**Six-axis robot for truck engine blocks**

**Who and why**
- Engine plants and foundries buy through our catalogue and our integrators. They lift blocks with hoists, which is slow and injures people.
- They want a floor-standing six-axis robot arm with its gripper, ready to bolt down.

**Work**
- Payload 500 kg, with the gripper's own weight on top. Blocks travel upright.
- Reach 2,826 mm from the base axis to the wrist centre.
- For the upper store, the wrist reaches 2.9 m above the floor at 1.6 m out, with the block upright.
- A full turn about the base, with no dead sector.
- Base turns at 60°/s or more.
- Repeats within ±0.2 mm.
- The block stays held if air or power fails.

**Must fit**
- Blocks 1,110 to 1,150 mm long. Each end has two holes, 36 mm across and 70 deep; the second lies 248 mm across and 297 mm below the first. One end's pair sits 59 mm lower.
- Other tools: flange to ISO 9409-1-200-11-M12.
- Our control cabinet: three-phase 400 V, 24 V, RS-485.
- Plant air at 6 bar; concrete floor.

**Limits**
- Stands within a 1.8 m circle.
- 4 t complete, without block and cabinet: the customers' cranes.
- Coolant mist and iron chips, 5 to 45 °C, two shifts.
- ISO 10218-1.
- A motor can be changed on site without taking a joint apart.

**Business**
- 400 a year.
- Works cost under €70,000 without the cabinet.
- We have a mid-sized machine works with machining, sheet metal, welding, paint and assembly. Foundries, forges, moulders, gear makers and suppliers of hydraulics and electronics are within reach.

---

## What 500 kg at full reach means

The gripper comes to about 215 kg, so 715 kg hang on the wrist. I allow 230 kg for the wrist, 400 for the arm with its motors and 380 for the link. These masses are estimates.

- **Shoulder (A2), link and arm level:** (715 × 2.33 + 230 × 2.2 + 400 × 1.3 + 380 × 0.55) × 9.81 = 28 kNm.
- **Elbow (A3):** (715 × 1.03 + 230 × 0.9) × 9.81 = 9.3 kNm.
- **Tilt on the base bearing:** 28 + 1,725 kg × 9.81 × 0.5 m = 37 kNm.
- **Accuracy:** one arc minute at 2,826 mm is 0.8 mm, four times the allowance.

Reach is 500 mm of shoulder offset, a 1,300 link and an arm of 1,025 with a 55 drop: 2,826 mm.

## Choices that shape the robot

| Question | Taken | Rejected, and why |
|---|---|---|
| Who carries 28 kNm at A2? | Cylinder pulling against nitrogen | Drive alone: 2.3 times the 12 kNm of the chosen unit. Counterweight 0.8 m behind the axis: 2.4 t to match the cylinder's 18.5 kNm, which breaks the 4 t limit |
| Where do the wrist motors sit? | On the arm's back wall | In the wrist: their cables would wind through ±350° of A4 |
| Which reducers? | Cycloidal units | Ordinary gear trains: a minute of backlash costs 0.8 mm |
| How to reach the store? | 450 mm welded pedestal | Robot on the floor: with the block upright, A5's 120° ends the lift at 2.80 m. A taller column is a heavier iron casting |
| How to stop A1 past 360°? | Stop that trails by 17° each way | Fixed stop: leaves a dead sector |

## Balancing the shoulder

Bore 80 and rod 45 leave 3,436 mm². With the link level the oil stands at 173 bar: 59 kN on a 311 mm lever, or 18.5 kNm. The pressure falls as the link rises, and higher up the lever shrinks too, so the worst place is 30 to 45° above level. There about 11.5 kNm remain for the drive. Pressure peaks at 208 bar, so the crank pin carries 71 kN. That holds at 20 °C. At 5 °C the cylinder loses 15/293 of its 13 kNm at the worst place, so A2 carries 12.2 of 12; at 45 °C it lifts the level link with 20.1 against as little as 7 kNm of weight, which leaves 13.1. Its charge must follow the hall's temperature, or A2 needs a stronger unit.

## What each axis needs and gets

A1 and A2 share one reducer and motor, A3 has a smaller reducer with the same motor, and A4 to A6 share one of each. Three reducer sizes and two motors serve six axes, which the cost target asks for.

| Axis | Needs | Rated / peak |
|---|---|---|
| A1 | 9,100 kg m² at full reach; peak torque gives 3.3 rad/s² | 12 / 30 kNm |
| A2 | 11.5 kNm at 20 °C, up to 13.1 at 45 °C | 12 / 30 |
| A3 | 9.3 kNm | 12 / 24 |
| A4 | under 1 kNm at rest with the block upright | 4 / 8.75 |
| A5 | under 1 kNm at rest with the block upright | 3.89 / 8.75 |
| A6 | turning the block about the upright | 2.47 / 6.7 |

On A1, 48 Nm × 300 × 0.85 gives the 12 kNm, and 69°/s takes 3,450 of the motor's 3,500 rpm. While the block speeds up at 10 m/s², A4 or A5 needs 5.5 × 10 / 9.81 = 5.6 kNm: over the rating, under the peak. The cabinet must keep to that limit across the beam too, and the mean torque over a cycle is yet to be worked out.

## Getting three drives into the wrist

Three shafts run forward from the motors. Spur pairs bring the outer two onto tubes round the middle one. Two mitre pairs and two toothed belts lead A5 and A6 to the pitch axis, and a third mitre pair turns A6 toward the flange. The gears run in oil. The belts run dry behind shaft seals, under a cover that comes off for tensioning.

## Taking the block by its holes

Four 35 mm pins enter the 36 mm holes, and their cones start at 22 mm. One jaw is fixed and one slides, so one cylinder is enough. Open, the pin tips stand 1,174 mm apart; shut, the bars behind them come to 1,094. That spans the block lengths.

An 80 mm air cylinder pulls with 4,536 mm² × 0.6 MPa = 2.7 kN. The pins carry the weight; the pull only keeps them in. If air fails, check valves hold the pressure and a spring-applied lock grips the rod with 7.5 kN. But at full reach A1's peak can press the block against the sliding jaw with 500 kg × 3.3 rad/s² × 2.826 m = 4.7 kN, more than the pull. With the link upright and the arm level only 2,300 kg m² resist, and 500 kg × 13 rad/s² × 1.525 m = 9.9 kN would beat the lock too. A3's peak on a hanging arm, 24 kNm on about 1,000 kg m², would even bring 500 kg × 24 rad/s² × 1.025 m = 12 kN. So the cabinet switches the valve off 2 s after the grip command, a second more than the jaw needs for its 200 mm, and lets the robot lift only then: the lock grips on every carry. With a block in the jaws it also holds A1 to 3.3 rad/s², and the block's acceleration along the beam, from all axes together, to 10 m/s². That is 5 kN against the lock's 7.5. These settings, and the tilt watch named under the weak spots, have still to be entered in the cabinet and tested, and they hold up the robot's release.

## Materials and processes at 400 a year

| Pieces | Material | Process | What it asks of the shape |
|---|---|---|---|
| Base, column, link | Ductile iron | Sand-cast, milled | Draft, 4 mm stock on machined faces |
| Arm, wrist housings, belt cover | Aluminium A356 | Sand-cast, milled | Cores that can be held; washers under the reducer screws |
| Wrist shafts, trunnion, pins | 42CrMo4 | Turned; seats ground where they need it | Plain bar, or steps that fall away from one collar |
| Pedestal, gripper | S235 | Laser-cut or sawn, welded | Carriage tracks milled after welding |
| Guards, hoods | DC01 sheet | Laser, rolled or folded | Plain bends |
| Reducers, motors, accumulators, rails, cylinder | – | Bought | Spigots and screw circles |

Iron ahead of the elbow would weigh 2.6 times as much as aluminium, and A2 has nothing to spare. Die casting tools would not pay at 400 a year. The gripper is welded because another block then needs only new plates.

## Cables and hoses

Motor cables and the tool line enter at a box on the base and lie in a loop that rolls as A1 turns. The cables for A3 to A6 go up through the link. The tool hose runs outside, and a sprung unit on the arm pays out up to 2 m.

## Assembly and service

1. Weld the pedestal, bolt on the base, fit the trailing stop and the A1 reducer.
2. Add the column, then the link with the A2 reducer in it.
3. Build the wrist on a bench and bolt it to the arm's nose.
4. Push in the wrist motors with their drive shafts; guide the front hubs home through a 90 mm hatch. Then bolt the arm to the link.
5. Pin in the balancer, mount the gripper, lay the lines, fill with oil and zero the axes on gauge notches.

Every motor sits on a spigot with four screws. A2's oil is drained first.

## Check against the brief

| Target | Verdict |
|---|---|
| 500 kg plus gripper, upright | Open: A2 at 11.5 of 12 kNm at 20 °C on estimated masses, so the parts must be weighed; the base bearing's supplier has still to confirm 70 kNm for hard stops |
| Reach 2,826 mm | Met |
| 2.9 m up at 1.6 m out, block upright | Met: 3.25 m, where A5 reaches its 120° |
| Full turn | Met: 370° |
| 60°/s | Met: 69°/s |
| ±0.2 mm | To be tested |
| Grip without air or power | Lock and valves provided; to be tested, also with the brakes of A1 to A3 stopping a full load |
| Blocks and their holes | Met, with 12 mm at each pin tip for the longest |
| Flange, cabinet, air | Connections met; the cabinet's settings for lock, acceleration and tilt have still to be entered and tested |
| 1.8 m circle | Met: 1.62 m |
| 4 t | Met: 3.42 t, estimated |
| Mist and chips | Seals and covers provided; to be tested |
| 5 to 45 °C, two shifts | Missed on A2, with 12.2 kNm cold and 13.1 hot of 12, until the balancer's charge or the unit changes; lives of reducers, bearings and belts not yet worked out |
| Concrete floor | 16 holes for resin anchors; anchors and slab must be calculated for a hard stop |
| ISO 10218-1 | Brakes on all axes, hard stops on A1 to A3; to be tested |
| Motor change | Met on A1, A2, A3 and A5, with the axis propped. On A4 and A6 the front hubs are bonded and must be freed through the hatch: to be tested |
| €70,000 | Not costed: suppliers' quotes and shop hours must be added up; served by shared reducers and motors, sand castings and welded plate |

Weak spots that stay open:

- **Tilted blocks.** With the flange level, block and gripper load A5 with about 5.5 kNm against 3.89 rated. Tilting a full load outward at full reach also takes A2 and the base bearing over their ratings. So the cabinet watches the flange's tilt with a block in the jaws and stops the robot at 3° from the upright, where the load adds 5.5 × sin 3° = 0.3 kNm and A2 stands at 11.8 of 12, or 12.5 at 5 °C with the present charge.
- **Base bearing.** 37 of 40 kNm at rest, to be confirmed by weighing the parts. With A2's peak, the cylinder's pull and 27 kN of weight and braking force at 0.5 m, a hard stop of A2 can bring 30 + 18.5 + 13.5 = 62 for a moment, and the outward pull of the swinging arm, 10 kN at 0.47 m, adds 5. The unit that A1 and A2 share is therefore ordered for 70 of momentary tilt, which its supplier has still to confirm; failing that, A1 needs a larger one, which adds weight and cost.
- **Tool hose.** It can't follow every wrist pose; with A5 at its far end and A6 turning it runs short. The cell's program must avoid these poses until the return unit has a longer stroke.
- **Jaw stops.** They rely on the cylinder's exhaust throttles being set. The speed that the two shock absorbers can stop must be calculated, and the throttles locked at it.
- **Heavy places in the castings.** They need risers or chills, to be settled on the first pours.

design.py (build123d, millimetres) builds the pieces and their assembly, and ends with product, the parts list, where each made piece names the folder of its shop programs. Part 1 of 6:

FILE: design.py
"""Heavy six-axis robot (500 kg, 2,826 mm reach) on a round pedestal, with a two-jaw gripper for engine blocks."""

import math
from collections import defaultdict, namedtuple
from functools import cache

from build123d import *

# Each link has its own frame: x forward or along the link, y toward the motor side, z up.

# ---- Axes
SHOULDER_HIGH, SHOULDER_OUT = 1045, 500
LINK_LONG = 1300
ARM_LONG, ARM_DROP = 1025, 55
WRIST_LONG = 290
BASE_YAW = -134
POSE = {"A1": 50, "A2": -111, "A3": 96, "A4": 0, "A5": 105, "A6": 6.05}
RANGE = {"A1": (-185, 185), "A2": (-130, 20), "A3": (-100, 144), "A4": (-350, 350), "A5": (-120, 120), "A6": (-350, 350)}
MASTERING = {"A1": 0, "A2": -90, "A3": 90, "A4": 0, "A5": 0, "A6": 0}  # where each gauge cartridge stands over its notch

# ---- Fits and shop sizes
PLAY, WIDE_PLAY = 0.06, 0.2  # off a spigot or a running shaft, and off a large spigot in a milled bore
GRIP, HEAVY_GRIP = 0.012, 0.07  # on a shaft under a bearing (m5), and on a pressed pin (s6)
SEAT_GRIP = 0.024  # off a bearing's seat (N7) in light alloy, which grows more than the ring when warm
HUB_GRIP, CUP_GRIP = 0.024, 0.045  # off the ground bore of a pressed gear or pulley (P6), and off the seat of the large needle cup (R6)
BOND = 0.05  # on the bore of a keyed hub that is slid on, for the retaining compound that takes up its play
NEEDLE_PLAY, FLOAT, SHIM = 0.04, 1, 0.5  # inside a needle bearing (F8), beside a floating bearing, and of a shim pack
STOCK = 4  # on cast faces that are machined
DRAFT = 2
COARSE = {3: 0.5, 4: 0.7, 5: 0.8, 6: 1, 8: 1.25, 10: 1.5, 12: 1.75, 16: 2, 20: 2.5, 24: 3, 36: 4}
CLEAR = {3: 3.4, 4: 4.5, 5: 5.5, 6: 6.6, 8: 9, 10: 11, 12: 13.5, 16: 17.5, 20: 22, 24: 26}

# ---- Reducers: z = 0 is the carrier's face, the case's flange lies from -neck to -seat
Reducer = namedtuple("Reducer", "flange case_circle body carrier carrier_circle length neck seat case_m case_long case_n carrier_m carrier_n race journal disc pins pin_circle throw")
LARGE = Reducer(530, 494, 450, 390, 340, 190, 26, 52, 16, 55, 24, 16, 18, 420, 372, 32, 60, 392, 2.5)
MEDIUM = Reducer(410, 380, 346, 300, 260, 180, 22, 46, 12, 50, 24, 16, 15, 316, 282, 35, 60, 300, 2)
SMALL = Reducer(280, 258, 232, 200, 165, 110, 18, 40, 10, 45, 16, 12, 12, 216, 186, 17, 120, 200, 0.6)
END_FLANGE = 13  # of a carrier, behind the rear bearing
SPIGOT = 6  # depth of a carrier's seat
PILOT = 20  # depth of a case's seat
CARRIER_WALL = 32  # from a main carrier's face to the screw heads
MOTOR_WAY = 300  # the bore through which a motor reaches its carrier
SUN_TEETH, PLANET_TEETH = 14, 70  # first stage of the main reducers; its module is the cranks' throw
CRANKS, POSTS = (90, 210, 330), (30, 150, 270)
CARRIER_THREAD = 28
WASHER_THICK, DOWEL_SUNK = 2.5, 16  # where a wrist carrier is screwed to light alloy

# ---- End stops and mastering gauges
OVERRUN = 1  # degrees from the end of a range to the buffer
BUFFER_LONG, BUFFER_WIDE, BUFFER_HIGH, BUFFER_PLATE, STOP_LUG = 60, 36, 35, 6, 56
A2_STOP_R, A2_STOP_ANGLE, A2_STOP_SPREAD = 300, 145, 19  # the buffers' radius, the place of their lug, and its angle to a tongue of the link when they meet
TONGUE_IN, TONGUE_OUT = 268, 289  # these two tongues reach from the link's hub over the reducer's flange
A3_STOP_R, A3_EAR, A3_RIB = 240, 50, 32  # the buffers' radius, the width of their ear on the link's back, and of the arm's ribs that meet them
DOG_IN, DOG_OUT, DOG_HALF, DOG_TIP, DOG_ANGLE = 281, 299, 30, 429, 11  # the blade under the column, and its angle to the slider when they meet
TRACK_ANGLE, TRACK_R, TRACK_WIDE, TRACK_FLOOR, TRACK_LEDGE, TRACK_TOP = 205, 343, 40, 395, 425, 455
TRACK_IN, TRACK_OUT, TRACK_SPAN, SLIDER_SPAN, TRACK_BUFFER_D = 304, 392, 90, 20, 60
TRAIL = RANGE["A1"][1] + OVERRUN - 180 + DOG_ANGLE  # the slider's travel to each side
GAUGE_REACH, NOTCH_PIN_LONG, MAIN_GAUGE_R = 44, 27, 234  # from a cartridge's seat to its notch

# ---- Motors: flanges to IEC 60072, z = 0 is the flange's face
Motor = namedtuple("Motor", "square length spigot circle m lip shaft shaft_long stator")
MAIN_MOTOR = Motor(190, 345, 180, 215, 12, 12, 32, 58, 160)
WRIST_MOTOR = Motor(150, 280, 130, 165, 10, 12, 17, 44, 120)

# ---- Pedestal
PEDESTAL_HIGH, PEDESTAL_D = 450, 1620
SKIRT_BORE, CLADDING = 1590, 3
PAD_THICK, PEDESTAL_PLATE, CORE_D, CORE_WALL, RIBS = 30, 20, 900, 12, 8
SKIRT_SCREW_HIGHS = (90, 290)

# ---- Base
FOOT_D, FOOT_HIGH = 1050, 40
FOOT_CIRCLE, FOOT_SPREAD = 960, 13
SHELF_HIGH, SHELF_THICK = 135, 20
NECK_D, BASE_WALL = 548, 22
WINDOWS = (37, 143, 217, 323)
GUARD_D, GUARD_THICK, GUARD_TOP = 872, 2, 560
GUARDS = {"Front guard": (30, 180), "Side guard": (150, 60), "Rear guard": (240, 120)}  # middle and span
GUARD_SCREWS, GUARD_SCREW_HIGH, GUARD_SLOTS = (-45, 0, 60, 105, 126, 148, 212, 250, 285), 152, (-40, -5, 30, 65, 100, 150, 205, 240, 275)
A1_FACE = 575
LOOP_RADII, LOOP_FIXED, LOOP_MOVING = (328, 387), (128, 138), (168, 176)  # the two hoses inside the guard and their clamps

BOX_BACK, BOX_FRONT, BOX_HALF, BOX_HIGH, TRAY_THICK = -730, -442, 188, 235, 4  # connector box
BOARD_LONG, BOARD_WIDE, BOARD_THICK, BOARD_HIGH = 130, 96, 1.6, 10
BOARD_SOCKETS = [(-54, -2), *((x, y) for y in (32, -32) for x in (-36, 0, 36))]  # data, then A1 to A6

# ---- Column
PLATE_D, PLATE_UNDER, PLATE_TOP = 916, 567, 588
DRUM_D, WELL_D, LEDGE_HIGH = 564, 520, 672
A2_FACE = -128
BARREL_SIDE = A2_FACE - SPIGOT
# outline of the shoulder barrel at its crown, as x and z
BARREL = [(425, 585), (447, 622), (540, 642), (668, 690), (775, 805), (808, 960), (765, 1120), (655, 1245), (495, 1296), (335, 1255), (215, 1135), (172, 960), (170, 770), (170, 585)]
RECESS = [(500, 672), (655, 715), (750, 818), (780, 960), (740, 1108), (638, 1222), (495, 1268), (348, 1228), (256, 1125), (238, 960), (250, 800), (345, 700)]
PLATE_RISE = 13
RIB_HIGHS = (745, 885)
PIVOT = (-610, 1000)  # the counterbalance's pivot, as x and z
PIVOT_FACE, PIVOT_NECK, PIVOT_D, PIVOT_JOURNAL, PIVOT_BUSH_LONG = -220, 96, 60, 65, 50
BRACKET_X, BRACKET_HIGH, BRACKET_THICK = 100, 599, 8

# ---- Link arm: along the link, outer side, inner side, half depth, half of the outer flat, width of the outer bevel, blend of the corners
LINK_ROWS = [
    (-276, -364, -214, 40, 26, 12, 22),
    (-257, -366, -214, 108, 88, 14, 22),
    (-200, -380, -214, 193, 174, 20, 22),
    (-110, -416, -214, 255, 218, 40, 40),
    (0, -470, -214, 277, 180, 90, 90),
    (130, -514, -232, 266, 132, 126, 50),
    (240, -526, -284, 250, 110, 124, 24),
    (400, -526, -334, 226, 104, 98, 22),
    (560, -518, -346, 206, 102, 76, 22),
    (720, -505, -348, 190, 102, 60, 22),
    (900, -494, -348, 180, 105, 50, 22),
    (1100, -486, -345, 186, 125, 46, 22),
    (1300, -480, -344, 200, 168, 40, 22),
    (1400, -466, -344, 173, 142, 36, 22),
    (1470, -442, -344, 105, 78, 26, 22),
    (1497, -424, -344, 34, 18, 16, 22),
]
LINK_RECESS, LINK_RECESS_R = [(-300, -244), (12, -244, 50), (70, 140, 75), (-300, 250)], 256  # in the lower hub: a rounded box, as x, z and corner radius, that ends inside the hub's rim
HUB_D, ELBOW_D, LINK_WALL = 564, 410, 18
CRANK_R, CRANK_ANGLE, CRANK_D = 320, 95, 40
BALANCER_Y, EYE_WIDE, LUG_THICK = -247, 62, 26
A3_FACE = -336

# ---- Arm: along the arm, half width, underside, top, fullness of the section
ARM_BACK, ARM_NOSE, ARM_WALL = -430, 500, 16
ARM_ROWS = [
    (ARM_BACK - STOCK, 108, -310, 200, 3.6),
    (-300, 110, -288, 206, 2.6),
    (-130, 116, -254, 220, 2.15),
    (40, 128, -232, 224, 2.05),
    (190, 140, -220, 174, 2.05),
    (330, 148, -212, 116, 2),
    (480, 152, -207, 97, 2),
]
# the elbow hub flares into the arm's side: y, half length, half height
HUB_FLARE = [(-238, 207.5, 207.5), (-190, 214, 209), (-145, 238, 210), (-105, 275, 211), (-60, 288, 212), (-12, 290, 213)]
NOSE_D, NOSE_BORE, NOSE_CIRCLE, NOSE_SCREWS = 330, 270, 304, 20
A3_MOTOR_FACE = 150
MOTOR_PITCH = 160  # between the three wrist motors
# the shield is a round bowl: behind the arm, half width, underside, top, fullness
SHIELD_ROWS, SHIELD_WALL, SHIELD_PITCH = [(-3, 156, -278, 276, 3), (45, 228, -298, 280, 2.4), (125, 298, -316, 286, 2.1), (230, 334, -330, 288, 2)], 11, 200
HATCH_X, HATCH_FACE, HATCH_D = 340, 156, 90  # over the three wrist couplings

# ---- Wrist: x = 0 is the wrist centre
A4_FACE, ROOT_THICK = -500, 25
A5_FACE, A6_FACE = 160, 265
GEAR_CASE_END, GEAR_CASE_D, GEAR_CASE_CIRCLE = -604, 226, 248
TRUNNION_PILOT, TRUNNION_CIRCLE, SWING_SIDE = 96, 132, -133
BLOCK_D, BLOCK_WIDE, CENTRING_D = 76, 104, 130
CHEEK_IN, CHEEK_FLOOR, CHEEK_RIM = -138, -154, -196
CHEEK_R, CHEEK_TAIL_R, CHEEK_WALL = 117, 73, 17
ROUND_CHEEK_R, ROUND_CHEEK_FLOOR, ROUND_CHEEK_OUT = 156, 184, 206
CROTCH = -184
TUBE_SEAT, CROTCH_SEAT = -362, -194  # faces of the bearings of the A6 tube and the A5 shaft
FORK_ROWS = [(-400, -118, 118, 106), (-330, -160, 140, 114), (-255, -172, 180, 110), (-170, -172, 188, 98)]  # along the fork, its two sides, half height
A5_CROSS, A6_CROSS = -230.3, -304  # cross shafts, at the centre distances of belts 760 and 896 long
# the belt cover is a dome: height over the rim, radius at the pitch axis, and the centre and radius of its tail
COVER_ROWS = [(-3, CHEEK_R, A6_CROSS, CHEEK_TAIL_R), (8, 115, -302, 71), (18, 108, -290, 66), (28, 96, -262, 59), (37, 77, -240, 48), (43, 52, -232, 33), (45, 30, -228, 19)]
COVER_ROOM_ROWS = [(-30, 98, A6_CROSS, 54), (2, 97, A6_CROSS, 53), (12, 95, -290, 52), (22, 88, -262, 49), (31, 72, -236, 42), (39, 30, -230, 22)]
COVER_SEAT = 11  # under the heads of its screws
# half section of the swing housing about the pitch axis, as radius, y and corner radius
SWING_BODY = [(0, -137), (110, -137), (112, -50, 110), (176, 45, 130), (168, 158), (0, 158)]

# ---- Wrist train: every shaft is measured along its own z axis, from the wrist centre outward
Belt = namedtuple("Belt", "pitch sunk wide small large")
BELTS = {"A5": Belt(8, 0.69, 20, 26, 48), "A6": Belt(8, 0.69, 20, 36, 36)}
A6_PLANE, A5_PLANE, PULLEY_HALF, PULLEY_HUB = 182, 212, 12, 18  # middles of the belts, and from there to a pulley's side and to the end of its hub
INPUT_OFFSET, SPUR_MODULE, SPUR_WIDE = 72, 2, 20
A4_INPUT, A6_INPUT = 552, 586  # middles of the two spur gear pairs
Spur = namedtuple("Spur", "teeth bore z0 z1 phase")  # the hub's ends are measured from the middle of the teeth
SPURS = {"A4 pinion": Spur(24, 17, -10, 20, 0.5), "A4 wheel": Spur(48, 45, -24, 10, 0), "A6 pinion": Spur(33, 17, -20, 10, 0), "A6 wheel": Spur(39, 30, -17, 10, 0)}
Roller = namedtuple("Roller", "d wide throw x y")  # a tension roller on its eccentric; its screw is placed from the pitch axis
CROSS_ROLLER = Roller(50, 24, 10, -122, 25)
TOE, HEEL, BEVEL_BACK, BEVEL_MODULE, BEVEL_TEETH = 24, 33, 58, 3, 22  # mitre gears, from their apex
# A mitre gear lies between two shim packs; its mesh is set by moving shims from the one to the other.
BEVEL_KEY, BEVEL_END, TOE_CLIP = (TOE + BEVEL_BACK) / 2, TOE - 5, TOE - SHIM
SNAP_RING_SEAT, SNAP_RING, RETAINER_THICK = 14, 1.7, 3  # a 6306 is located by its snap ring, this far from its front
Key = namedtuple("Key", "wide high long sunk")
KEYS = {17: Key(5, 5, 25, 3), 30: Key(8, 5, 25, 3.1), 35: Key(10, 6, 20, 3.7), 45: Key(14, 6, 32, 4)}  # DIN 6885; from 30 up its low form, for the tubes
CIRCLIPS = {17: (16.2, 1), 30: (28.6, 1.5), 35: (33, 1.5), 45: (42.5, 1.75)}  # DIN 471: groove diameter and thickness
BORE_CLIP, SEAL_WIDE = (42.5, 1.75), 7  # DIN 472 for a bore of 40
PLATE_FRONT, PLATE_BEARING = -GEAR_CASE_END - 4, -GEAR_CASE_END + 18  # the bearing plate's face, and the shoulder of its locating bearings
STUB_END, STUB_KEY, MOTOR_KEY, SLEEVE_LONG = 674, 660, 30, 58
MOTOR_FACE = ARM_LONG - ARM_BACK
FRONT_JOINT, REAR_JOINT = 700, MOTOR_FACE - 70  # centres of the tripod joints
# steps: each diameter and where it ends; clips: the face that each circlip holds, and the side on which it lies
Shaft = namedtuple("Shaft", "bore z0 steps keys clips sides", defaults=((), (0,)))
TUBE_RINGS = {19: (17, 23, 3), 32: (30, 37, 4)}  # by a tube's bore: shaft, outside and width of the sealing ring in its end
NEEDLES = {17: (23, 12), 30: (37, 16)}  # drawn cup needle bearings, which run on hardened lengths of their shafts
INPUT_STEPS = (26, PLATE_FRONT), (20 + GRIP, PLATE_BEARING), (17 + GRIP, PLATE_BEARING + 12), (17, STUB_END)
CROSS_STEPS = (17 + GRIP, BEVEL_BACK + 12), (24, 140)
SHAFTS = {
    "A4 tube": Shaft(32, 400, ((45, 490), (52, 498), (45 + GRIP, A4_INPUT + 15)), (450, A4_INPUT - 7), ((A4_INPUT - 24, -1), (A4_INPUT + 10, 1))),
    "A6 tube": Shaft(19, BEVEL_END - A6_CROSS, ((30 + GRIP, 19 - TUBE_SEAT), (36, 395), (30.5, 555), (30 + GRIP, A6_INPUT + 10), (30, PLATE_FRONT + 17)),
                     (BEVEL_KEY - A6_CROSS, A6_INPUT - 3.5), ((TOE_CLIP - A6_CROSS, -1), (A6_INPUT - 17, -1), (A6_INPUT + 10, 1))),
    "A5 shaft": Shaft(0, -CROTCH_SEAT - 13, ((17, TOE_CLIP - A5_CROSS), (17 + GRIP, BEVEL_BACK - A5_CROSS), (17, PLATE_BEARING), *INPUT_STEPS[2:]), (BEVEL_KEY - A5_CROSS, STUB_KEY),
                      ((TOE_CLIP - A5_CROSS, -1), (BEVEL_BACK - A5_CROSS, 1), (PLATE_BEARING, -1), (PLATE_BEARING + 12, 1))),
    "A4 input shaft": Shaft(0, A4_INPUT - 14, ((17 + GRIP, A4_INPUT + 20), *INPUT_STEPS), (A4_INPUT + 5, STUB_KEY), ((A4_INPUT - 10, -1), (PLATE_BEARING + 12, 1))),
    "A6 input shaft": Shaft(0, A6_INPUT - 24, ((17 + GRIP, A6_INPUT + 10), *INPUT_STEPS), (A6_INPUT - 5, STUB_KEY), ((A6_INPUT - 20, -1), (PLATE_BEARING + 12, 1))),
    **{f"{axis} cross shaft": Shaft(0, BEVEL_END, (*CROSS_STEPS, (20 + GRIP, z - PULLEY_HALF), (17 + GRIP, z + PULLEY_HUB + 3)), (BEVEL_KEY, z + 3), ((TOE_CLIP, -1), (z + PULLEY_HUB, 1)))
       for axis, z in (("A5", A5_PLANE), ("A6", A6_PLANE))},
    "Pitch tube": Shaft(19, BEVEL_END, ((30 + GRIP, BEVEL_BACK + 15), (34, 146), (35 + GRIP, 162), (41, A6_PLANE - PULLEY_HALF), (35 + GRIP, A6_PLANE + 16.5)),
                        (BEVEL_KEY, A6_PLANE), ((TOE_CLIP, -1), (A6_PLANE + PULLEY_HALF, 1))),
    "Pitch shaft": Shaft(0, -153, ((17, A5_PLANE - PULLEY_HALF), (17 + GRIP, A5_PLANE + PULLEY_HUB + 3)), (-76, A5_PLANE + 3),
                         ((-150, -1), (A5_PLANE - PULLEY_HALF, -1), (A5_PLANE + PULLEY_HUB, 1)), (0, 180)),
    "A6 shaft": Shaft(0, BEVEL_END, ((30 + GRIP, BEVEL_BACK + 19), (36, 154), (30, 205)), (BEVEL_KEY, 180), ((TOE_CLIP, -1),)),
    "Connecting shaft": Shaft(0, STUB_END + 1, ((17 - PLAY, STUB_END + 30), (24, MOTOR_FACE - 73), (17, MOTOR_FACE - 45)), (STUB_END + 15, MOTOR_FACE - 59)),
}
FLANGE_D, TOOL_CIRCLE, TOOL_PILOT = 250, 200, 125  # tool flange to ISO 9409-1-200-11-M12

# ---- Counterbalance: z runs from the pivot toward the crank
BARREL_D, BARREL_BORE, ROD_D = 100, 80, 45
EYE_D, EYE_THICK, EYE_NECK, EYE_THREAD, EYE_BEARING = 100, 56, 84, 32, (68, 38)  # a sealed two-row roller bearing SL04 5008
FOOT_NECK, FOOT_M, FOOT_THREAD, HEAD_START, HEAD_THICK, GLAND_THICK = 56, 85, 20, 575, 50, 12
HEAD_PILOT, HEAD_RECESS, GLAND_PILOT, ROD_SEAL_D, ROD_SEAL_ROOM = 96, 3, 4, 55, 8
# With the link upright the oil stands at 110 bar under 3.3 l of gas. With it level, 173 bar on 3,436 mm2 and a lever of 311 give
# 18.5 kN m, against 7 to 28 kN m of weight; the pressure peaks at 208 bar. With the full load this leaves A2 about 12 kN m to hold at worst.
ROD_LONG, PISTON_LONG, PISTON_LAND, ROD_THREAD, VESSEL_PITCH = 673, 40, 12, 36, 280  # the rod is measured from the crank to the piston

# ---- Hoses
HOSE_HIGH, CLAMP_FLOOR = 42, 7
CLAMPS = {"Hose clamp": (53, HOSE_HIGH), "Elbow hose clamp": (31, 39), "Cable clamp": (26, 29), "Hose trumpet": (53, HOSE_HIGH, 55)}  # bore, its height, radius of a flare
# The return unit is a flat box on the arm's back, in which the tool hose lies in a U
RETURN_REAR, RETURN_FRONT, RETURN_Y, RETURN_Z = -660, 430, 255, 280  # the centre of the U at rest, the outlet, the box's middle and the hose's height
RETURN_BEND, RETURN_ROOM, RETURN_WALL, RETURN_STROKE = 165, 72, 3, 2000

# ---- Gripper: z = 0 is the flange's face, x runs along the beam
BEAM_LEFT, BEAM_RIGHT, BEAM_TOP, BEAM_UNDER, BEAM_HALF = -990, 640, -105, -225, 128
TUBE_WIDE, TUBE_WALL, TUBE_ROUND = 60, 5, 8
TUBE_Y = BEAM_HALF - TUBE_WIDE / 2
ADAPTER_D, ADAPTER_THICK, NECK_TUBE, NECK_WALL, SADDLE_LONG = 276, 20, 159, 10, 280
THIN, THICK, HEAVY, COVER_SHEET = 12, 15, 20, 2  # plate gauges
RAIL_LONG, RAIL_PITCH, RAIL_HIGH = 540, 60, 36
CARRIAGES, SLIDE_RIGHT, STROKE = (-935, -725), -645, 200
CYLINDER_REAR, CYLINDER_HIGH, CYLINDER_LONG = -365, -215, 328  # ISO 15552, bore 80
LOCK_LONG, CYLINDER_NOSE, CYLINDER_THREAD = 60, 62, 31  # a rod lock on its nose holds the jaw when air or power fails
JAW_FACES, JAW_LONGS, JAW_DEEP, JAW_HALF = (-774, 560), (480, 505), 88, 85
JAW_PINS, JAW_PIN_DROPS = ((108, 0), (-140, -297)), (189, 163)  # as y and z; the upper pin under each jaw's top
LIFTING_BOSS_X, RAIL_STOP_THICK, END_THICK, RAIL_PAD_WIDE = -818, 8, 6, 40
COLLAR_D, POST_ANGLE, POST_LEAN, POST_LONG, STAY_D, STAY_LONG = 310, 240, 60, 200, 30, 360


# ======== Frames and modelling helpers

TO_X, TO_Y, FLIP = Rot(0, 90, 0), Rot(-90, 0, 0), Rot(180, 0, 0)  # turn z to +x, +y and -z
FROM_X, FROM_Y = Rot(0, -90, 0), Rot(90, 0, 0)  # turn z to -x and -y
UP = Align.CENTER, Align.CENTER, Align.MIN

SHOULDER = Pos(SHOULDER_OUT, 0, SHOULDER_HIGH)
BASE = Pos(0, 0, PEDESTAL_HIGH) * Rot(0, 0, BASE_YAW)
COLUMN = BASE * Rot(0, 0, POSE["A1"])
LINK = COLUMN * SHOULDER * Rot(0, POSE["A2"], 0)
ARM = LINK * Pos(LINK_LONG, 0, 0) * Rot(0, POSE["A3"], 0)
ROOT = ARM * Pos(ARM_LONG, 0, -ARM_DROP)
FORK = ROOT * Rot(POSE["A4"], 0, 0)
SWING = FORK * Rot(0, POSE["A5"], 0)
FLANGE = SWING * Rot(POSE["A6"], 0, 0)
GRIPPER = Pos((FLANGE * Pos(WRIST_LONG, 0, 0)).position)


def polar(r, angle):
    return r * math.cos(math.radians(angle)), r * math.sin(math.radians(angle))


def ring(on, d, angles, start=0):
    """Places on a circle: at the angles given, or so many evenly spaced."""
    angles = [360 * k / angles for k in range(angles)] if isinstance(angles, int) else angles
    return [on * Pos(*polar(d / 2, a + start)) for a in angles]


def grid(on, xs, ys):
    return [on * Pos(x, y) for x in xs for y in ys]


def raised(places, by):
    return [p * Pos(0, 0, by) for p in places]


def flipped(places, by=0):
    return [p * Pos(0, 0, by) * FLIP for p in places]


def outline(points, on=Pos()):
    """A closed sketch through (x, y) or (x, y, corner radius)."""
    with BuildSketch() as sketch:
        with BuildLine():
            Polyline([p[:2] for p in points], close=True)
        make_face()
        for x, y, radius in (p for p in points if len(p) == 3):
            fillet(sketch.vertices().sort_by_distance((x, y, 0))[0], radius)
    return on * sketch.face()


def oblong(x0, x1, y0, y1, *radius):
    return [(x0, y0, *radius), (x1, y0, *radius), (x1, y1, *radius), (x0, y1, *radius)]


def egg(x0, r0, x1, r1, on=Pos()):
    """Two circles on the x axis (x0 < x1) and their tangents."""
    lean = 90 + math.degrees(math.asin((r1 - r0) / (x1 - x0)))
    (u0, v0), (u1, v1) = polar(r0, lean), polar(r1, lean)
    with BuildSketch() as sketch:
        with BuildLine():
            ThreePointArc((x0 + u0, v0), (x0 - r0, 0), (x0 + u0, -v0))
            Line((x0 + u0, -v0), (x1 + u1, -v1))
            ThreePointArc((x1 + u1, -v1), (x1 + r1, 0), (x1 + u1, v1))
            Line((x1 + u1, v1), (x0 + u0, v0))
        make_face()
    return on * sketch.face()


def turned(points, on=Pos(), mode=Mode.ADD):
    """Revolves a half section of (radius, height) about the z axis of a place."""
    revolve(outline(points, on * FROM_Y), Axis(Plane(on).origin, Plane(on).z_dir), mode=mode)


def prism(points, on, height, mode=Mode.ADD):
    extrude(outline(points, on), height, dir=Plane(on).z_dir, mode=mode)


def drafted(points, on, *heights, draft=DRAFT, mode=Mode.ADD):
    """A prism that narrows away from its sketch, to one side or to both."""
    face = outline(points, on)
    face = face if face.normal_at().dot(Plane(on).z_dir) > 0 else -face
    for height in heights:
        extrude(face if height > 0 else -face, abs(height), taper=draft, mode=mode)


def disc(d, z0, z1, places=(Pos(),), mode=Mode.ADD):
    with Locations(*raised(places, min(z0, z1))):
        Cylinder(d / 2, abs(z1 - z0), align=UP, mode=mode)


def hole(d, z0, z1, places=(Pos(),)):
    disc(d, z0, z1, places, Mode.SUBTRACT)


def boss(d, z0, z1, on):
    """A cast boss, d across at its top z1, with draft down to z0."""
    turned([(0, z0), (d / 2 + abs(z1 - z0) * 0.04, z0), (d / 2, z1), (0, z1)], on)


def sector(points, middle, span, mode=Mode.ADD):
    """Revolves a section of (radius, height) through a part of the circle."""
    revolve(outline(points, Rot(0, 0, middle - span / 2) * FROM_Y), Axis.Z, span, mode=mode)


def shell(bore, thick, z0, z1, middle, span):
    sector(oblong(bore / 2, bore / 2 + thick, z0, z1), middle, span)


def even(rows, count):
    """Rows at even steps, on curves that pass through the given ones and never overshoot them."""
    steps = [math.hypot(b[0] - a[0], max(abs(v - u) for u, v in zip(a[1:], b[1:]))) for a, b in zip(rows, rows[1:])]
    rates = [[(v - u) / h for u, v in zip(a, b)] for a, b, h in zip(rows, rows[1:], steps)]
    slopes = [rates[0], *([2 * p * q / (p + q) if p * q > 0 else 0 for p, q in zip(a, b)] for a, b in zip(rates, rates[1:])), rates[-1]]
    out = []
    for i in range(count):
        s, k = i * sum(steps) / (count - 1), 0
        while k < len(steps) - 1 and s > steps[k]:
            s, k = s - steps[k], k + 1
        t, h = s / steps[k], steps[k]
        weights = (1 + 2 * t) * (1 - t) ** 2, t * t * (3 - 2 * t), t * (1 - t) ** 2 * h, t * t * (t - 1) * h
        out.append([sum(w * v for w, v in zip(weights, column)) for column in zip(rows[k], rows[k + 1], slopes[k], slopes[k + 1])])
    return out


def soft_polygon(corners, reach):
    """A closed wire whose corners are blended over `reach`, or over two fifths of a short side."""
    corners = [Vector(c) for c in corners]
    toward = lambda a, b: a + (b - a) * 0.4 * math.tanh(reach / (0.4 * (b - a).length))
    edges = []
    for a, b, c in zip(corners[-1:] + corners, corners, corners[1:] + corners[:1]):
        edges += [Edge.make_bezier(toward(b, a), b, toward(b, c)), Edge.make_line(toward(b, c), toward(c, b))]
    return Wire(edges)


def oval(x, half, z0, z1, fullness=2):
    """A section across x: an ellipse at fullness 2, nearly square at 6, with draft to both sides of y = 0."""
    edges = []
    for side in (1, -1):
        points = []
        for k in range(17):
            c, s = polar(1, 180 * k / 16)
            r = (abs(c) ** fullness + abs(s) ** fullness) ** (-1 / fullness)
            points.append(Vector(x, side * half * r * s, (z0 + z1) / 2 + side * r * c * ((z1 - z0) / 2 - 0.03 * half * r * s)))
        ways = [Vector(0, way * side, -0.03 * side) * (points[1] - points[0]).length for way in (1, -1)]
        edges.append(Edge.make_spline(points, ways, parameters=list(range(17)), scale=False))
    return Wire(edges)


# ======== Machined features: each place has its z axis pointing out of the metal

Cut = namedtuple("Cut", "what kind at d depth inner long pitch point spare", defaults=(0, 0, 0, 140, 0))


def faced(what, at, d, inner=0, long=0, above=16):
    """A round or oblong seat at z = 0, cleared to `above`."""
    return Cut(what, "face", at, d, above, inner, long)


def back_faced(what, at, d, inner, above=12):
    """A seat that is cut from behind, through its own bore."""
    return Cut(what, "back", at, d, above, inner)


def bored(what, at, d, depth, long=0):
    """A fitting bore with a lead-in chamfer, or a plain slot."""
    return Cut(what, "bore", at, d, depth, 0, long)


def clip_groove(what, at):
    """The groove for a circlip in a bore, from z = 0 outward."""
    return Cut(what, "groove", at, BORE_CLIP[0], BORE_CLIP[1] + 0.1)


def arc_slot(what, at, r, span, wide, above):
    """A seat at z = 0 that follows an arc to both sides of the x axis."""
    return Cut(what, "arc", at, wide, above, r, span)


def drilled(what, at, d, depth, **point):
    return Cut(what, "drill", at, d, depth, **point)


def reamed(what, at, d, depth, spare=0):
    """The drill goes `spare` deeper than the reamer."""
    return Cut(what, "ream", at, d, depth, spare=spare)


def tapped(what, at, m, depth, pitch=None):
    return Cut(what, "tap", at, m, depth, pitch=pitch or COARSE[m])


def pilot(cut):
    """Size and depth of the drill that goes before a tap or reamer."""
    if cut.kind == "tap":
        return round(cut.d - cut.pitch + 0.001, 1), cut.depth + 2 * cut.pitch
    return cut.d - 0.3 * (cut.kind == "ream"), cut.depth + cut.spare


LEAD_IN = 0.8


def drill_point(cut):
    """Angle and length of a drill's point; over 25 it is an insert drill with a flat end."""
    d = pilot(cut)[0]
    angle = cut.point if d <= 25 else 180
    return angle, round(d / 2 / math.tan(math.radians(angle / 2)), 6)


def swept(cut):
    """The room that the tools of a feature take away."""
    r = cut.d / 2
    with BuildPart() as room:
        if cut.kind == "arc":
            with BuildSketch():
                with BuildLine():
                    middle = CenterArc((0, 0), cut.inner, -cut.long / 2, cut.long)
                SlotArc(middle, cut.d)
            extrude(amount=cut.depth, dir=(0, 0, 1))
        elif cut.long:
            z0, z1 = (0, cut.depth) if cut.kind == "face" else (-cut.depth, 1)
            extrude(egg(-cut.long / 2, r, cut.long / 2, r, Pos(0, 0, z0)), z1 - z0, dir=(0, 0, 1))
        elif cut.kind in ("face", "back", "groove"):
            turned(oblong(cut.inner / 2, r, 0, cut.depth))
        elif cut.kind == "bore":
            turned([(0, 1), (r + LEAD_IN + 1, 1), (r, -LEAD_IN), (r, -cut.depth), (0, -cut.depth)])
        else:
            d, depth = pilot(cut)
            steps = dict.fromkeys([(r, -cut.depth), (d / 2, -cut.depth), (d / 2, -depth)])
            turned([(0, 3), (r, 3), *steps, (0, -depth - drill_point(cut)[1])])
    return room.part


def machine(cuts):
    for cut in cuts:
        room = swept(cut)
        add([place * room for place in cut.at], mode=Mode.SUBTRACT, clean=False)


def pour(body, cores):
    add(body, clean=False)
    for core in cores:
        add(core, mode=Mode.SUBTRACT, clean=False)


def gauge_holes(place):
    """The cartridge's feeler passes right through, to the notch on the other link."""
    return tapped("Gauge cartridge", [place], 12, 9, 1), drilled("Gauge feeler", [place], 8.5, GAUGE_REACH)


def notch_hole(place, proud):
    return reamed("Notch pin", raised([place], -proud), 12, NOTCH_PIN_LONG - proud)


def case_notch(size):
    """The top of the notch pin that stands in a reducer's case flange, between two screws."""
    return Pos(MAIN_GAUGE_R, 0, -9) if size is LARGE else Pos(-size.case_circle / 2, 0, -7)


def oil_holes(places, depth):
    return tapped("Oil plugs", places, 18, depth, 1.5)


def case_holes(size, on):
    """Where a reducer's case screws enter the housing."""
    return ring(on * Pos(0, 0, -size.seat), size.case_circle, size.case_n, 180 / size.case_n)


def carrier_holes(size, on):
    """Where the screws enter a reducer's carrier: in three groups between the cranks, or evenly on the wrist's."""
    if size is SMALL:
        return ring(on, size.carrier_circle, size.carrier_n, 15)
    each = size.carrier_n // 3
    return ring(on, size.carrier_circle, [middle - 36 + 72 * k / (each - 1) for middle in POSTS for k in range(each)])


def carrier_dowels(on):
    return ring(on, SMALL.carrier_circle, 2, 90)


def motor_holes(motor, on):
    """Where a motor's screws enter the housing; `on` is the motor's own place."""
    return flipped(ring(on, motor.circle, 4, 45))


def case_seat(axis, size, on, face_d, above=16):
    seat = [on * Pos(0, 0, -size.seat)]
    return [
        faced(f"{axis} case face", seat, face_d, size.body - 40, above=above),
        bored(f"{axis} case pilot", seat, size.body, PILOT + 10),
        tapped(f"{axis} case screws", case_holes(size, on), size.case_m, size.case_long - size.seat + size.neck + 2 * COARSE[size.case_m]),
    ]


def carrier_seat(axis, size, on, face_d):
    mouth = flipped([on], -SPIGOT)
    return [
        faced(f"{axis} carrier side", mouth, face_d),
        bored(f"{axis} carrier seat", mouth, size.carrier, SPIGOT),
        drilled(f"{axis} carrier screws", flipped(carrier_holes(size, on)), CLEAR[size.carrier_m], CARRIER_WALL + STOCK + 2),
    ]


# ======== Base

A1_SEAT = Pos(0, 0, A1_FACE)
FOOT_HOLES = ring(Pos(0, 0, FOOT_HIGH), FOOT_CIRCLE, [pad + side * FOOT_SPREAD for pad in range(-90, 270, 90) for side in (-1, 1)])
GUARD_HOLES = [Rot(0, 0, a) * Pos(GUARD_D / 2, 0, GUARD_SCREW_HIGH) * TO_X for a in GUARD_SCREWS]
BOX_HOLES = grid(Pos(0, 0, SHELF_HIGH), (-525, -495, -465), (0,))
DRAIN = Rot(0, 0, 150) * Pos(NECK_D / 2 + 14, 0, 392) * TO_X
SHELF_CLAMPS = [Rot(0, 0, a) * Pos(r, 0, SHELF_HIGH) * Rot(0, 0, -90) for r, a in zip(LOOP_RADII, LOOP_FIXED)]  # a hose runs along a clamp's x axis
SHELF_DRAINS = ring(Pos(0, 0, SHELF_HIGH), 800, (-99, -67.5, -22.5, 22.5, 67.5, 112.5, 149))
# A1 turns more than once round, so its stop trails: the column's blade pushes a slider along this track, up to a buffer
TRACK = Rot(0, 0, TRACK_ANGLE)
TRACK_END = TRAIL + SLIDER_SPAN / 2 + math.degrees(math.asin(TRACK_BUFFER_D / 2 / TRACK_R))
TRACK_BUFFERS = ring(TRACK * Pos(0, 0, TRACK_FLOOR), 2 * TRACK_R, (-TRACK_END, TRACK_END))
TRACK_HOLES = ring(Pos(), 2 * TRACK_OUT - 30, (-21, -7, 7, 21)) + ring(Pos(), 2 * TRACK_R, (-41, 41))
BASE_CUTS = [
    faced("Sole", [FLIP], FOOT_D + 50, 780),
    bored("Foot bolts", flipped(FOOT_HOLES, -FOOT_HIGH), CLEAR[24], FOOT_HIGH + 6),
    *case_seat("A1", LARGE, A1_SEAT, NECK_D + 20),
    arc_slot("Track cover seat", [TRACK * Pos(0, 0, TRACK_TOP)], (TRACK_IN + TRACK_OUT) / 2, TRACK_SPAN, TRACK_OUT - TRACK_IN + 6, STOCK + 1),
    arc_slot("Slider track", [TRACK * Pos(0, 0, TRACK_FLOOR)], TRACK_R, 2 * TRACK_END, TRACK_WIDE, TRACK_TOP - TRACK_FLOOR),
    arc_slot("Ledge under the slider's nose", [TRACK * Pos(0, 0, TRACK_LEDGE)], TRACK_R - TRACK_WIDE / 2 - 6, 2 * TRAIL + SLIDER_SPAN, 32, TRACK_TOP - TRACK_LEDGE),
    faced("Buffer pockets", TRACK_BUFFERS, TRACK_BUFFER_D, above=TRACK_TOP - TRACK_FLOOR),
    drilled("Shelf drains", SHELF_DRAINS, 6.6, SHELF_THICK + 2),
    faced("Foot bolt seats", FOOT_HOLES, 48, above=5),
    faced("Connector box seat", [Pos(-495, 0, SHELF_HIGH) * Rot(0, 0, 90)], 124, long=60, above=34),
    tapped("Connector box screws", BOX_HOLES, 8, 18),
]
BASE_JIG_CUTS = [
    tapped("Guard screws", raised(GUARD_HOLES, -GUARD_THICK), 6, 20),
    tapped("Oil drain", [DRAIN], 22, 60, 1.5),
    tapped("Hose clamp screws", SHELF_CLAMPS, 8, 24),
    tapped("Track cover screws", [TRACK * p for p in raised(TRACK_HOLES, TRACK_TOP)], 10, 22),
]


@cache
def base_body():
    top, foot, neck, lip = A1_FACE - LARGE.seat + STOCK, FOOT_D / 2, NECK_D / 2, GUARD_D / 2 - GUARD_THICK
    with BuildPart() as body:
        # flared foot, lip for the guard, shelf for the cable loop, neck
        turned([(0, -STOCK), (foot, -STOCK), (foot - 2, 42, 20), (468, SHELF_HIGH - 2, 22), (lip, SHELF_HIGH), (lip - 0.6, 166, 4), (lip - 15, 166, 4),
                (lip - 17, SHELF_HIGH, 8), (neck + 14, SHELF_HIGH, 20), (neck, top), (0, top)])
        for pad in range(0, 360, 90):
            # each pair of bolts stands in a recess with a straight outer edge
            drafted(oblong(442, 640, -150, 150, 22), Rot(0, 0, pad) * Pos(0, 0, FOOT_HIGH + 2), 110, draft=-DRAFT, mode=Mode.SUBTRACT)
            prism([(507, -10), (540, -10), (540, 50), (505, 50)], Rot(0, 0, pad) * Pos(0, 200, 0) * FROM_Y, 400, Mode.SUBTRACT)
        drafted(oblong(-545, -425, -27, 27, 12), Pos(0, 0, -STOCK), SHELF_HIGH + 2 * STOCK)  # seat of the connector box
        drafted(oblong(neck - 10, neck + 22.6, -32, 32, 14), Rot(0, 0, 150) * Pos(0, 0, 130), 290)  # boss of the oil drain
        sector([(neck - 4, TRACK_FLOOR - 20), (TRACK_OUT + 3, TRACK_FLOOR - 20), (TRACK_OUT, TRACK_TOP + STOCK), (TRACK_IN + 1, TRACK_TOP + STOCK), (TRACK_IN, TRACK_LEDGE), (neck - 4, TRACK_LEDGE)],
               TRACK_ANGLE, TRACK_SPAN)
        sector([(TRACK_R - 14, TRACK_FLOOR + STOCK), (TRACK_R + 14, TRACK_FLOOR + STOCK), (TRACK_R + 17, TRACK_TOP + 9), (TRACK_R - 17, TRACK_TOP + 9)], TRACK_ANGLE, 2 * TRACK_END + 6, Mode.SUBTRACT)
    return body.part


@cache
def base_cores():
    seat, bore, under = A1_FACE - LARGE.seat, LARGE.body / 2, SHELF_HIGH - SHELF_THICK
    pan, inside = A1_FACE - LARGE.length - 8, NECK_D / 2 - BASE_WALL
    with BuildPart() as oil_pan:
        turned([(0, pan), (inside + 2, pan, 14), (inside, seat - 75, 20), (bore + 4, seat - 52), (bore + 3, seat - PILOT - 6), (bore - STOCK, seat - PILOT),
                (bore - STOCK - 3, seat + 70), (0, seat + 70)])
    with BuildPart() as hollow:
        turned([(0, -70), (425, -70), (430, -STOCK), (430, 22), (486, 24, 6), (488, 48, 10), (450, under, 16), (inside + 14, under, 30), (inside + 6, pan - 18, 20), (0, pan - 18)])
        for pad in range(0, 360, 90):
            prism(oblong(418, 640, -172, 172, 30), Rot(0, 0, pad) * Pos(0, 0, -STOCK), SHELF_HIGH, Mode.SUBTRACT)
        for angle in WINDOWS:
            prism(oblong(-128, 128, 42, 112, 28), Rot(0, 0, angle + 90) * FROM_Y * Pos(0, 0, 400), 165)
            prism(oblong(-128, 128, -40, 112, 28), Rot(0, 0, angle + 90) * FROM_Y * Pos(0, 0, 530), 50)
    with BuildPart() as under_track:
        sector([(inside, SHELF_HIGH), (TRACK_OUT + 12, SHELF_HIGH), (TRACK_OUT + 3, TRACK_FLOOR - 20), (inside, TRACK_FLOOR - 20)], TRACK_ANGLE, TRACK_SPAN)
        add(base_body(), mode=Mode.SUBTRACT)
    return [oil_pan.part, hollow.part, under_track.part]


def make_base():
    with BuildPart() as base:
        pour(base_body(), base_cores())
        machine(BASE_CUTS + BASE_JIG_CUTS)
    return base.part


# ======== Rotating column

A2_SEAT = Pos(0, A2_FACE, 0) * TO_Y
PIVOT_SEAT = Pos(PIVOT[0], PIVOT_FACE, PIVOT[1]) * FROM_Y
HORN_END = Pos(PIVOT[0] - 67, 0, PIVOT[1] + 8) * FROM_X
A2_LUG, A2_LUG_HIGH = SHOULDER * Pos(0, BARREL_SIDE, 0) * FROM_Y * Rot(0, 0, A2_STOP_ANGLE), BUFFER_WIDE + 2
# each flank of the lug is parallel to the tongue that meets it
A2_BUFFERS = [A2_LUG * Rot(0, 0, side * A2_STOP_SPREAD) * Pos(A2_STOP_R, -side * (STOP_LUG / 2 + BUFFER_HIGH), A2_LUG_HIGH - BUFFER_WIDE / 2) * Rot(side * (DRAFT - 90), 0, 90) for side in (1, -1)]
BRACKET = Pos(BRACKET_X, -385, BRACKET_HIGH) * Rot(1.5, 0, 0)
BRACKET_HOLES = grid(Pos(), (-35, 35), (0,))
SLOT_HOLES = grid(Pos(), (0,), (-42, 42))


def on_plate(r, angle):
    """A place on the column plate, which rises toward the drum."""
    slope = PLATE_RISE / (PLATE_D - DRUM_D) * 2
    return Rot(0, 0, angle) * Pos(r, 0, PLATE_TOP + slope * (PLATE_D / 2 - r)) * Rot(0, math.degrees(math.atan(slope)), 0) * Rot(0, 0, 90)


UNDER_CLAMPS = [Rot(0, 0, a) * Pos(r, 0, PLATE_UNDER + 1) * Rot(0, 0, 90) * FLIP for r, a in zip(LOOP_RADII, LOOP_MOVING)]
PLATE_CLAMP = on_plate(352, 238) * Rot(0, 0, -8)
CASE_TURN = {"A1": 120, "A2": 150}  # these two cases are screwed on so far round, to bring their notch pins under the cartridges
A1_GAUGE, A2_GAUGE = (seat * Rot(0, 0, CASE_TURN[axis] + MASTERING[axis]) * case_notch(LARGE) * Pos(0, 0, GAUGE_REACH) for axis, seat in (("A1", A1_SEAT), ("A2", SHOULDER * A2_SEAT)))
LIFTING_HOLES = [Pos(495, -112, 1290), Pos(-40, 282, 1042), Pos(PIVOT[0] + 28, -96, 1085)]  # for three M24 eye bolts
SLOT_COVER = on_plate(435, 223) * Rot(0, 0, 90)
WELL_FLOOR = A1_FACE + CARRIER_WALL + STOCK - 13
WELL_CLAMP = Rot(0, 0, 305) * Pos(228, 0, WELL_FLOOR) * Rot(0, 0, 90)
COLUMN_CUTS = [
    *carrier_seat("A1", LARGE, A1_SEAT, 470),
    bored("A1 motor way", [A1_SEAT * FLIP], MOTOR_WAY, CARRIER_WALL + STOCK + 1),
    back_faced("A1 screw seats", raised([A1_SEAT], CARRIER_WALL), 372, MOTOR_WAY - 40),
    *carrier_seat("A2", LARGE, SHOULDER * A2_SEAT, 540),
    bored("A2 motor way", [SHOULDER * A2_SEAT * FLIP], MOTOR_WAY, CARRIER_WALL + STOCK + 1),
    back_faced("A2 screw seats", raised([SHOULDER * A2_SEAT], CARRIER_WALL), 372, MOTOR_WAY - 40),
    faced("Pivot face", [PIVOT_SEAT], 160),
    faced("Pivot neck", raised([PIVOT_SEAT], -27), 140, PIVOT_NECK, above=28),
    bored("Pivot bore", [PIVOT_SEAT], PIVOT_D, 90),
    faced("Stub of the gate", [HORN_END], 50, above=12),
]
COLUMN_JIG_CUTS = [
    tapped("Hose bracket screws", [BRACKET * p for p in BRACKET_HOLES], 10, 22),
    tapped("Slot cover screws", [SLOT_COVER * p for p in SLOT_HOLES], 8, 16),
    tapped("Hose clamp screws", [*UNDER_CLAMPS, PLATE_CLAMP, WELL_CLAMP], 8, 15),
    tapped("Buffer screws", A2_BUFFERS, 8, 18),
    tapped("Eye bolts", LIFTING_HOLES, 24, 40),
    *gauge_holes(A1_GAUGE),
    *gauge_holes(A2_GAUGE),
]


def barrel_section(y):
    """The barrel is crowned: its outline shrinks toward both ends."""
    shrink = 1 - 0.05 * (y / 200) ** 2
    points = [Vector(400 + (x - 400) * shrink, y, 900 + (z - 900) * shrink if z > PLATE_TOP else z) for x, z in BARREL]
    return Face(Wire([Edge.make_spline(points), Edge.make_line(points[-1], points[0])]))


def column_strut(mode):
    x, z = PIVOT
    prism([(x, z - 45), (260, 1010), (260, 1130), (-225, z + 66), (x, z + 55)], Pos(0, -101, 0) * FROM_Y, 23, mode)


@cache
def column_dog():
    """The blade that drives the trailing stop of A1"""
    side = [(DOG_HALF, DOG_TIP), (DOG_HALF, TRACK_TOP + 5, 30), (100, PLATE_UNDER + 5)]
    with BuildPart() as dog:
        shell(2 * DOG_IN, DOG_OUT - DOG_IN, DOG_TIP, PLATE_UNDER + 5, TRACK_ANGLE - 180, 60)
        prism([*side, *[(-y, *rest) for y, *rest in side[::-1]]], Rot(0, 0, TRACK_ANGLE - 180) * Location(Plane.YZ), 2 * DOG_OUT, Mode.INTERSECT)
    return dog.part


@cache
def column_body():
    plate, drum, side = PLATE_D / 2, DRUM_D / 2, BARREL_SIDE + 1
    with BuildPart() as barrel:
        loft([barrel_section(y) for y in (side, 0, 110, 220)])
        prism([(100, 205), (860, 58), (860, 300), (100, 300)], Pos(0, 0, 500), 900, Mode.SUBTRACT)  # the motor's end is cut on a slant
        fillet([e for e in barrel.edges() if e.length > 1000], 14)
    with BuildPart() as body:
        turned([(0, PLATE_UNDER - 3), (222, PLATE_UNDER - 3), (229, PLATE_UNDER + 1), (plate, PLATE_UNDER + 1), (plate, PLATE_TOP, 10), (drum, PLATE_TOP + PLATE_RISE, 40), (drum, 1250), (0, 1250)])
        # the drum's wall falls toward the rear, and is cut down to a ledge on the link's side
        for way in (1, -1):
            extrude(outline([(-320, 935), (320, 1230), (320, 1400), (-320, 1400)], FROM_Y), 320, dir=(0, way, -0.12), mode=Mode.SUBTRACT)
        ledge = outline([(-340, LEDGE_HIGH), (-2, LEDGE_HIGH, 20), (18, 816, 10), (130, 816, 60), (190, 790, 60), (340, 790), (340, 1400), (-340, 1400)], Pos(0, side + 6, 0) * FROM_Y)
        extrude(ledge, 220, dir=(0, -1, -0.04), mode=Mode.SUBTRACT)
        add(barrel.part)
        boss(470, -20, STOCK - 1, SHOULDER * Pos(0, BARREL_SIDE, 0) * FROM_Y)
        for z, out in zip(RIB_HIGHS, (395, 375)):  # two ribs round the motor side
            rib = outline([(drum - 10, z - 17), (out, z - 8, 7), (out, z + 8, 7), (drum - 10, z + 17)], Rot(0, 0, 12) * FROM_Y)
            revolve(rib, Axis.Z, 167.9)
        # horn, strut and boss for the counterbalance
        x, z = PIVOT
        drafted([(-222, 630), (-222, 1085, 20), (x - 72, z + 75, 66), (x - 72, z - 35, 66)], FROM_Y, 122, -36)
        column_strut(Mode.ADD)
        boss(112, 100, STOCK - PIVOT_FACE, Pos(x, 0, z) * FROM_Y)
        drafted(oblong(244, 348, -60, 60, 14), Pos(0, -BARREL_SIDE, 0) * A2_LUG, -BARREL_SIDE, -12)  # ear and lug of the A2 stop
        flank = [(Rot(0, 0, A2_STOP_SPREAD) * Pos(A2_STOP_R + way * (BUFFER_LONG / 2 + 1), (A2_LUG_HIGH - BUFFER_WIDE / 2) * math.tan(math.radians(DRAFT)) - STOP_LUG / 2 - BUFFER_HIGH)).position for way in (-1, 1)]
        drafted([*((p.X, -p.Y) for p in flank), *((p.X, p.Y) for p in flank[::-1])], A2_LUG, A2_LUG_HIGH)
        add(column_dog())
        drafted(oblong(-30, 30, -80, 1.5, 10), LIFTING_HOLES[1] * Pos(0, -42, 0) * FROM_Y, -72)
        prism([(-58, 130), (-52, -40, 12), (52, -40, 12), (58, 130)], BRACKET, -14)
    return body.part

@cache
def column_cores():
    floor, well, plate = A1_FACE + CARRIER_WALL + STOCK - 1, WELL_D / 2, PLATE_D / 2
    way, (x, z) = MOTOR_WAY / 2 - STOCK, PIVOT
    with BuildPart() as motor_well:
        # with the slab that forms the plate's underside
        turned([(0, 490), (plate + 50, 510), (plate + 50, PLATE_UNDER + 1), (229, PLATE_UNDER + 1), (222, PLATE_UNDER - 3), (way, PLATE_UNDER - 3), (way, floor),
                (200, floor), (212, WELL_FLOOR), (well, WELL_FLOOR, 16), (well, 1330), (0, 1350)])
        prism(oblong(214, 400, -300, 300), Pos(0, 0, 590), 800, Mode.SUBTRACT)
        column_strut(Mode.SUBTRACT)
        drafted(oblong(206, 325, DOG_TIP - 28, PLATE_UNDER - 10, 12), FROM_Y, 50, -240)
        add(column_dog(), mode=Mode.SUBTRACT)
        turned([(0, -14), (17, -14), (15, 0), (0, 0)], A1_GAUGE, Mode.SUBTRACT)
        drafted(oblong(288, 400, -34, 34, 12), Pos(0, -BARREL_SIDE, 0) * A2_LUG, 108, -30)  # pocket in the ear of the A2 stop
        prism(oblong(-110, 10, 618, 658, 16), Pos(0, -215, 0) * FROM_Y, 73)  # window for the cables of the A1 and A2 motors
        prism(oblong(-705, -635, -45, 45, 22), Pos(205, 0, 0) * TO_X, 40)
        # the cable slot is L-shaped and open to the rim, so that the harness is laid in with its plugs on
        slot = [(*polar(298, 181), 25), (*polar(421, 181), 25), (*polar(432, 200), 300), polar(416, 219), polar(500, 219.5), polar(500, 226.5), (*polar(300, 228), 25), (*polar(312, 205), 220)]
        prism(slot, Pos(0, 0, 540), 100)
    with BuildPart() as recess:
        wall = A2_FACE + CARRIER_WALL + STOCK - 1
        extrude(Face(Wire([Edge.make_spline([Vector(x, wall, z) for x, z in RECESS], periodic=True)])), 360, dir=(0, 1, 0))
        fillet(recess.edges().sort_by(Axis.Y)[0], 12)
        disc(2 * way, -200, wall, [SHOULDER * TO_Y])
        prism([(245, 608, 12), (412, 608, 12), (450, 720), (300, 880), (245, 880)], Pos(0, 260, 0) * FROM_Y, 260 - wall)  # pocket under the motor
    with BuildPart() as horn_pocket:
        drafted([(-288, 722, 14), (-288, 1060, 14), (x + 52, 1060, 14), (x + 52, 915, 14)], FROM_Y, 98, -90)
        disc(PIVOT_D - 3 * STOCK, -90, 270, [Pos(x, 0, z) * FROM_Y])
    return [motor_well.part, recess.part, *horn_pocket.solids()]


def make_column():
    with BuildPart() as column:
        pour(column_body(), column_cores())
        machine(COLUMN_CUTS + COLUMN_JIG_CUTS)
    return column.part


# ======== Link arm

A3_SEAT = Pos(0, A3_FACE, 0) * FROM_Y
ELBOW = Pos(LINK_LONG, 0, 0)
CRANK = Rot(0, -CRANK_ANGLE, 0) * Pos(CRANK_R, BALANCER_Y, 0)
CLEVIS = EYE_WIDE / 2 + 2 + LUG_THICK  # half width over both lugs
CRANK_SEAT = CRANK * Pos(0, -CLEVIS, 0) * FROM_Y
A3_LUG = ELBOW * Pos(0, A3_FACE + 12 + BUFFER_LONG / 2, A3_STOP_R)
A3_BUFFERS = [A3_LUG * Pos(side * A3_EAR / 2, 0, 0) * Rot(0, side * (90 - DRAFT), 0) for side in (1, -1)]
A3_GAUGE = A3_LUG * Pos(0, 17, 20)
LINK_CLAMPS = [Pos(x, y, z) * FROM_Y for x, y, z in ((450, -529, 62), (900, -500, 50))]
RECESS_CLAMPS = [Pos(x, y, 0) * FROM_Y * Rot(0, lean, 0) for x, y, lean in ((5, -392, 15), (LINK_LONG - 62, -412, -36))]
A2_VENT, ZERO_MARK, *A2_PLUGS = [Rot(0, a, 0) * Pos(HUB_D / 2, y, 0) * TO_X for a, y in ((30, -204), (121, -184), (125, -288), (185, -288))]
RETAINER_HOLES = ring(Pos(), 60, 6)
HUB_BAND, HUB_BAND_SPAN, HUB_BAND_THICK = Rot(0, 88, 0) * Pos(0, -178, 0) * TO_Y, 54, 4
HUB_BAND_HOLES = [Rot(0, 0, a) * Pos(HUB_D / 2, 0, -15) * TO_X for a in (-22, 22)]
RECESS_BOSSES = grid(Pos(-42, -380, 0) * FROM_Y, (0,), (-42, 42))
LINK_CUTS = [
    *case_seat("A2", LARGE, A2_SEAT, LARGE.flange + 4),
    *carrier_seat("A3", MEDIUM, ELBOW * A3_SEAT, ELBOW_D + 20),
    faced("A3 screw seats", raised(carrier_holes(MEDIUM, ELBOW * A3_SEAT), CARRIER_WALL), 28, above=5),
    faced("Crank lug", [CRANK_SEAT], 80),
    bored("Crank pin bore", [CRANK_SEAT], CRANK_D, 2 * CLEVIS - 6),
    tapped("Crank pin screws", [CRANK_SEAT * p for p in RETAINER_HOLES], 8, 16),
    faced("Hose clamp pads", [p * Pos(0, -25) * Rot(0, 0, 90) for p in LINK_CLAMPS], 70, long=70),
]
LINK_JIG_CUTS = [
    tapped("Hose clamp screws", LINK_CLAMPS + RECESS_CLAMPS, 8, 15),
    tapped("Spare clamp seats", RECESS_BOSSES, 8, 19),
    tapped("Band screws", [HUB_BAND * p for p in HUB_BAND_HOLES], 5, 8),
    tapped("Buffer screws", A3_BUFFERS, 8, 18),
    *gauge_holes(A3_GAUGE),
    oil_holes([A2_VENT, *A2_PLUGS], 60),
]


def link_section(x, outer, inner, half, flat, bevel, blend=22):
    """Eight sides with blended corners; both flats have a slight ridge at the parting."""
    back = half - min(0.35 * half, 70)
    side = [(outer + 0.025 * flat, flat), (outer + bevel, half), (inner - 0.3 * (inner - outer - bevel), half), (inner - 0.025 * back, back)]
    corners = [(outer, 0), *side, (inner, 0), *[(y, -z) for y, z in side[::-1]]]
    return Face(soft_polygon([(x, y, z) for y, z in corners], blend))


@cache
def link_tongues():
    """The moving lugs of the A2 stop."""
    with BuildPart() as tongues:
        for end, side in zip(RANGE["A2"], (-1, 1)):
            lug = Rot(0, -A2_STOP_ANGLE - end - side * (A2_STOP_SPREAD + OVERRUN), 0) * Pos(0, 0, -side * STOP_LUG / 2)
            prism([(TONGUE_IN, -190), (TONGUE_OUT - 8, -190), (TONGUE_OUT, -178, 10), (TONGUE_OUT, A2_FACE - 10, 8), (TONGUE_IN, A2_FACE - 10)], lug, side * STOP_LUG)
    return tongues.part


@cache
def link_ear():
    """The fixed lug of the A3 stop, which reaches over the reducer's flange"""
    root, half = 160, A3_EAR / 2 + (A3_STOP_R - 160) * math.tan(math.radians(DRAFT))
    with BuildPart() as ear:
        drafted(oblong(-half, half, -100, BUFFER_LONG / 2 + 6, 5), A3_LUG * Pos(0, 0, root - A3_STOP_R), A3_GAUGE.position.Z - root)
        hole(ELBOW_D + 28, A3_FACE, 0, [ELBOW * TO_Y])
    return ear.part


@cache
def link_body():
    face, top = A2_FACE - LARGE.seat + STOCK, A3_FACE + SPIGOT + STOCK
    inner, outer = BALANCER_Y + CLEVIS, BALANCER_Y - CLEVIS - STOCK
    with BuildPart() as lugs:  # of the crank
        prism([(-90, -110), (56, -50, 50), (56, 50, 50), (-90, 110)], CRANK * Pos(0, 80, 0) * FROM_Y, 160)
        prism([(inner + 4, 200), (inner, 390), (outer + 1, 390), (outer - 3, 200)], Location(Plane.YZ.offset(-200)), 400, Mode.INTERSECT)
    with BuildPart() as rib:
        drafted(oblong(-218, -140, -349, -321, 10), Pos(), -250)
        disc(HUB_D + 4, -400, 0, [TO_Y], Mode.INTERSECT)
    with BuildPart() as body:
        loft([link_section(*row) for row in even(LINK_ROWS, 30)])
        turned([(0, face), (HUB_D / 2, face), (HUB_D / 2, -312, 12), (250, -345), (0, -345)], TO_Y)
        turned([(0, top + 8), (ELBOW_D / 2, top + 8), (ELBOW_D / 2, -395, 10), (170, -420), (0, -420)], ELBOW * TO_Y)
        prism([(top - 1, -210), (top + 4, 0), (top - 1, 210), (top + 10, 210), (top + 10, -210)], Location(Plane.YZ.offset(LINK_LONG - 210)), 420, Mode.SUBTRACT)  # draft
        add([lugs.part, rib.part])
        add([*link_tongues().solids(), link_ear()])
        for pad in LINK_CLAMPS:
            extrude(egg(-pad.position.Z, 28, 0, 24, pad * Rot(0, 0, 90) * Pos(0, 0, 3)), 26, dir=(0, 1, 0))
    return body.part
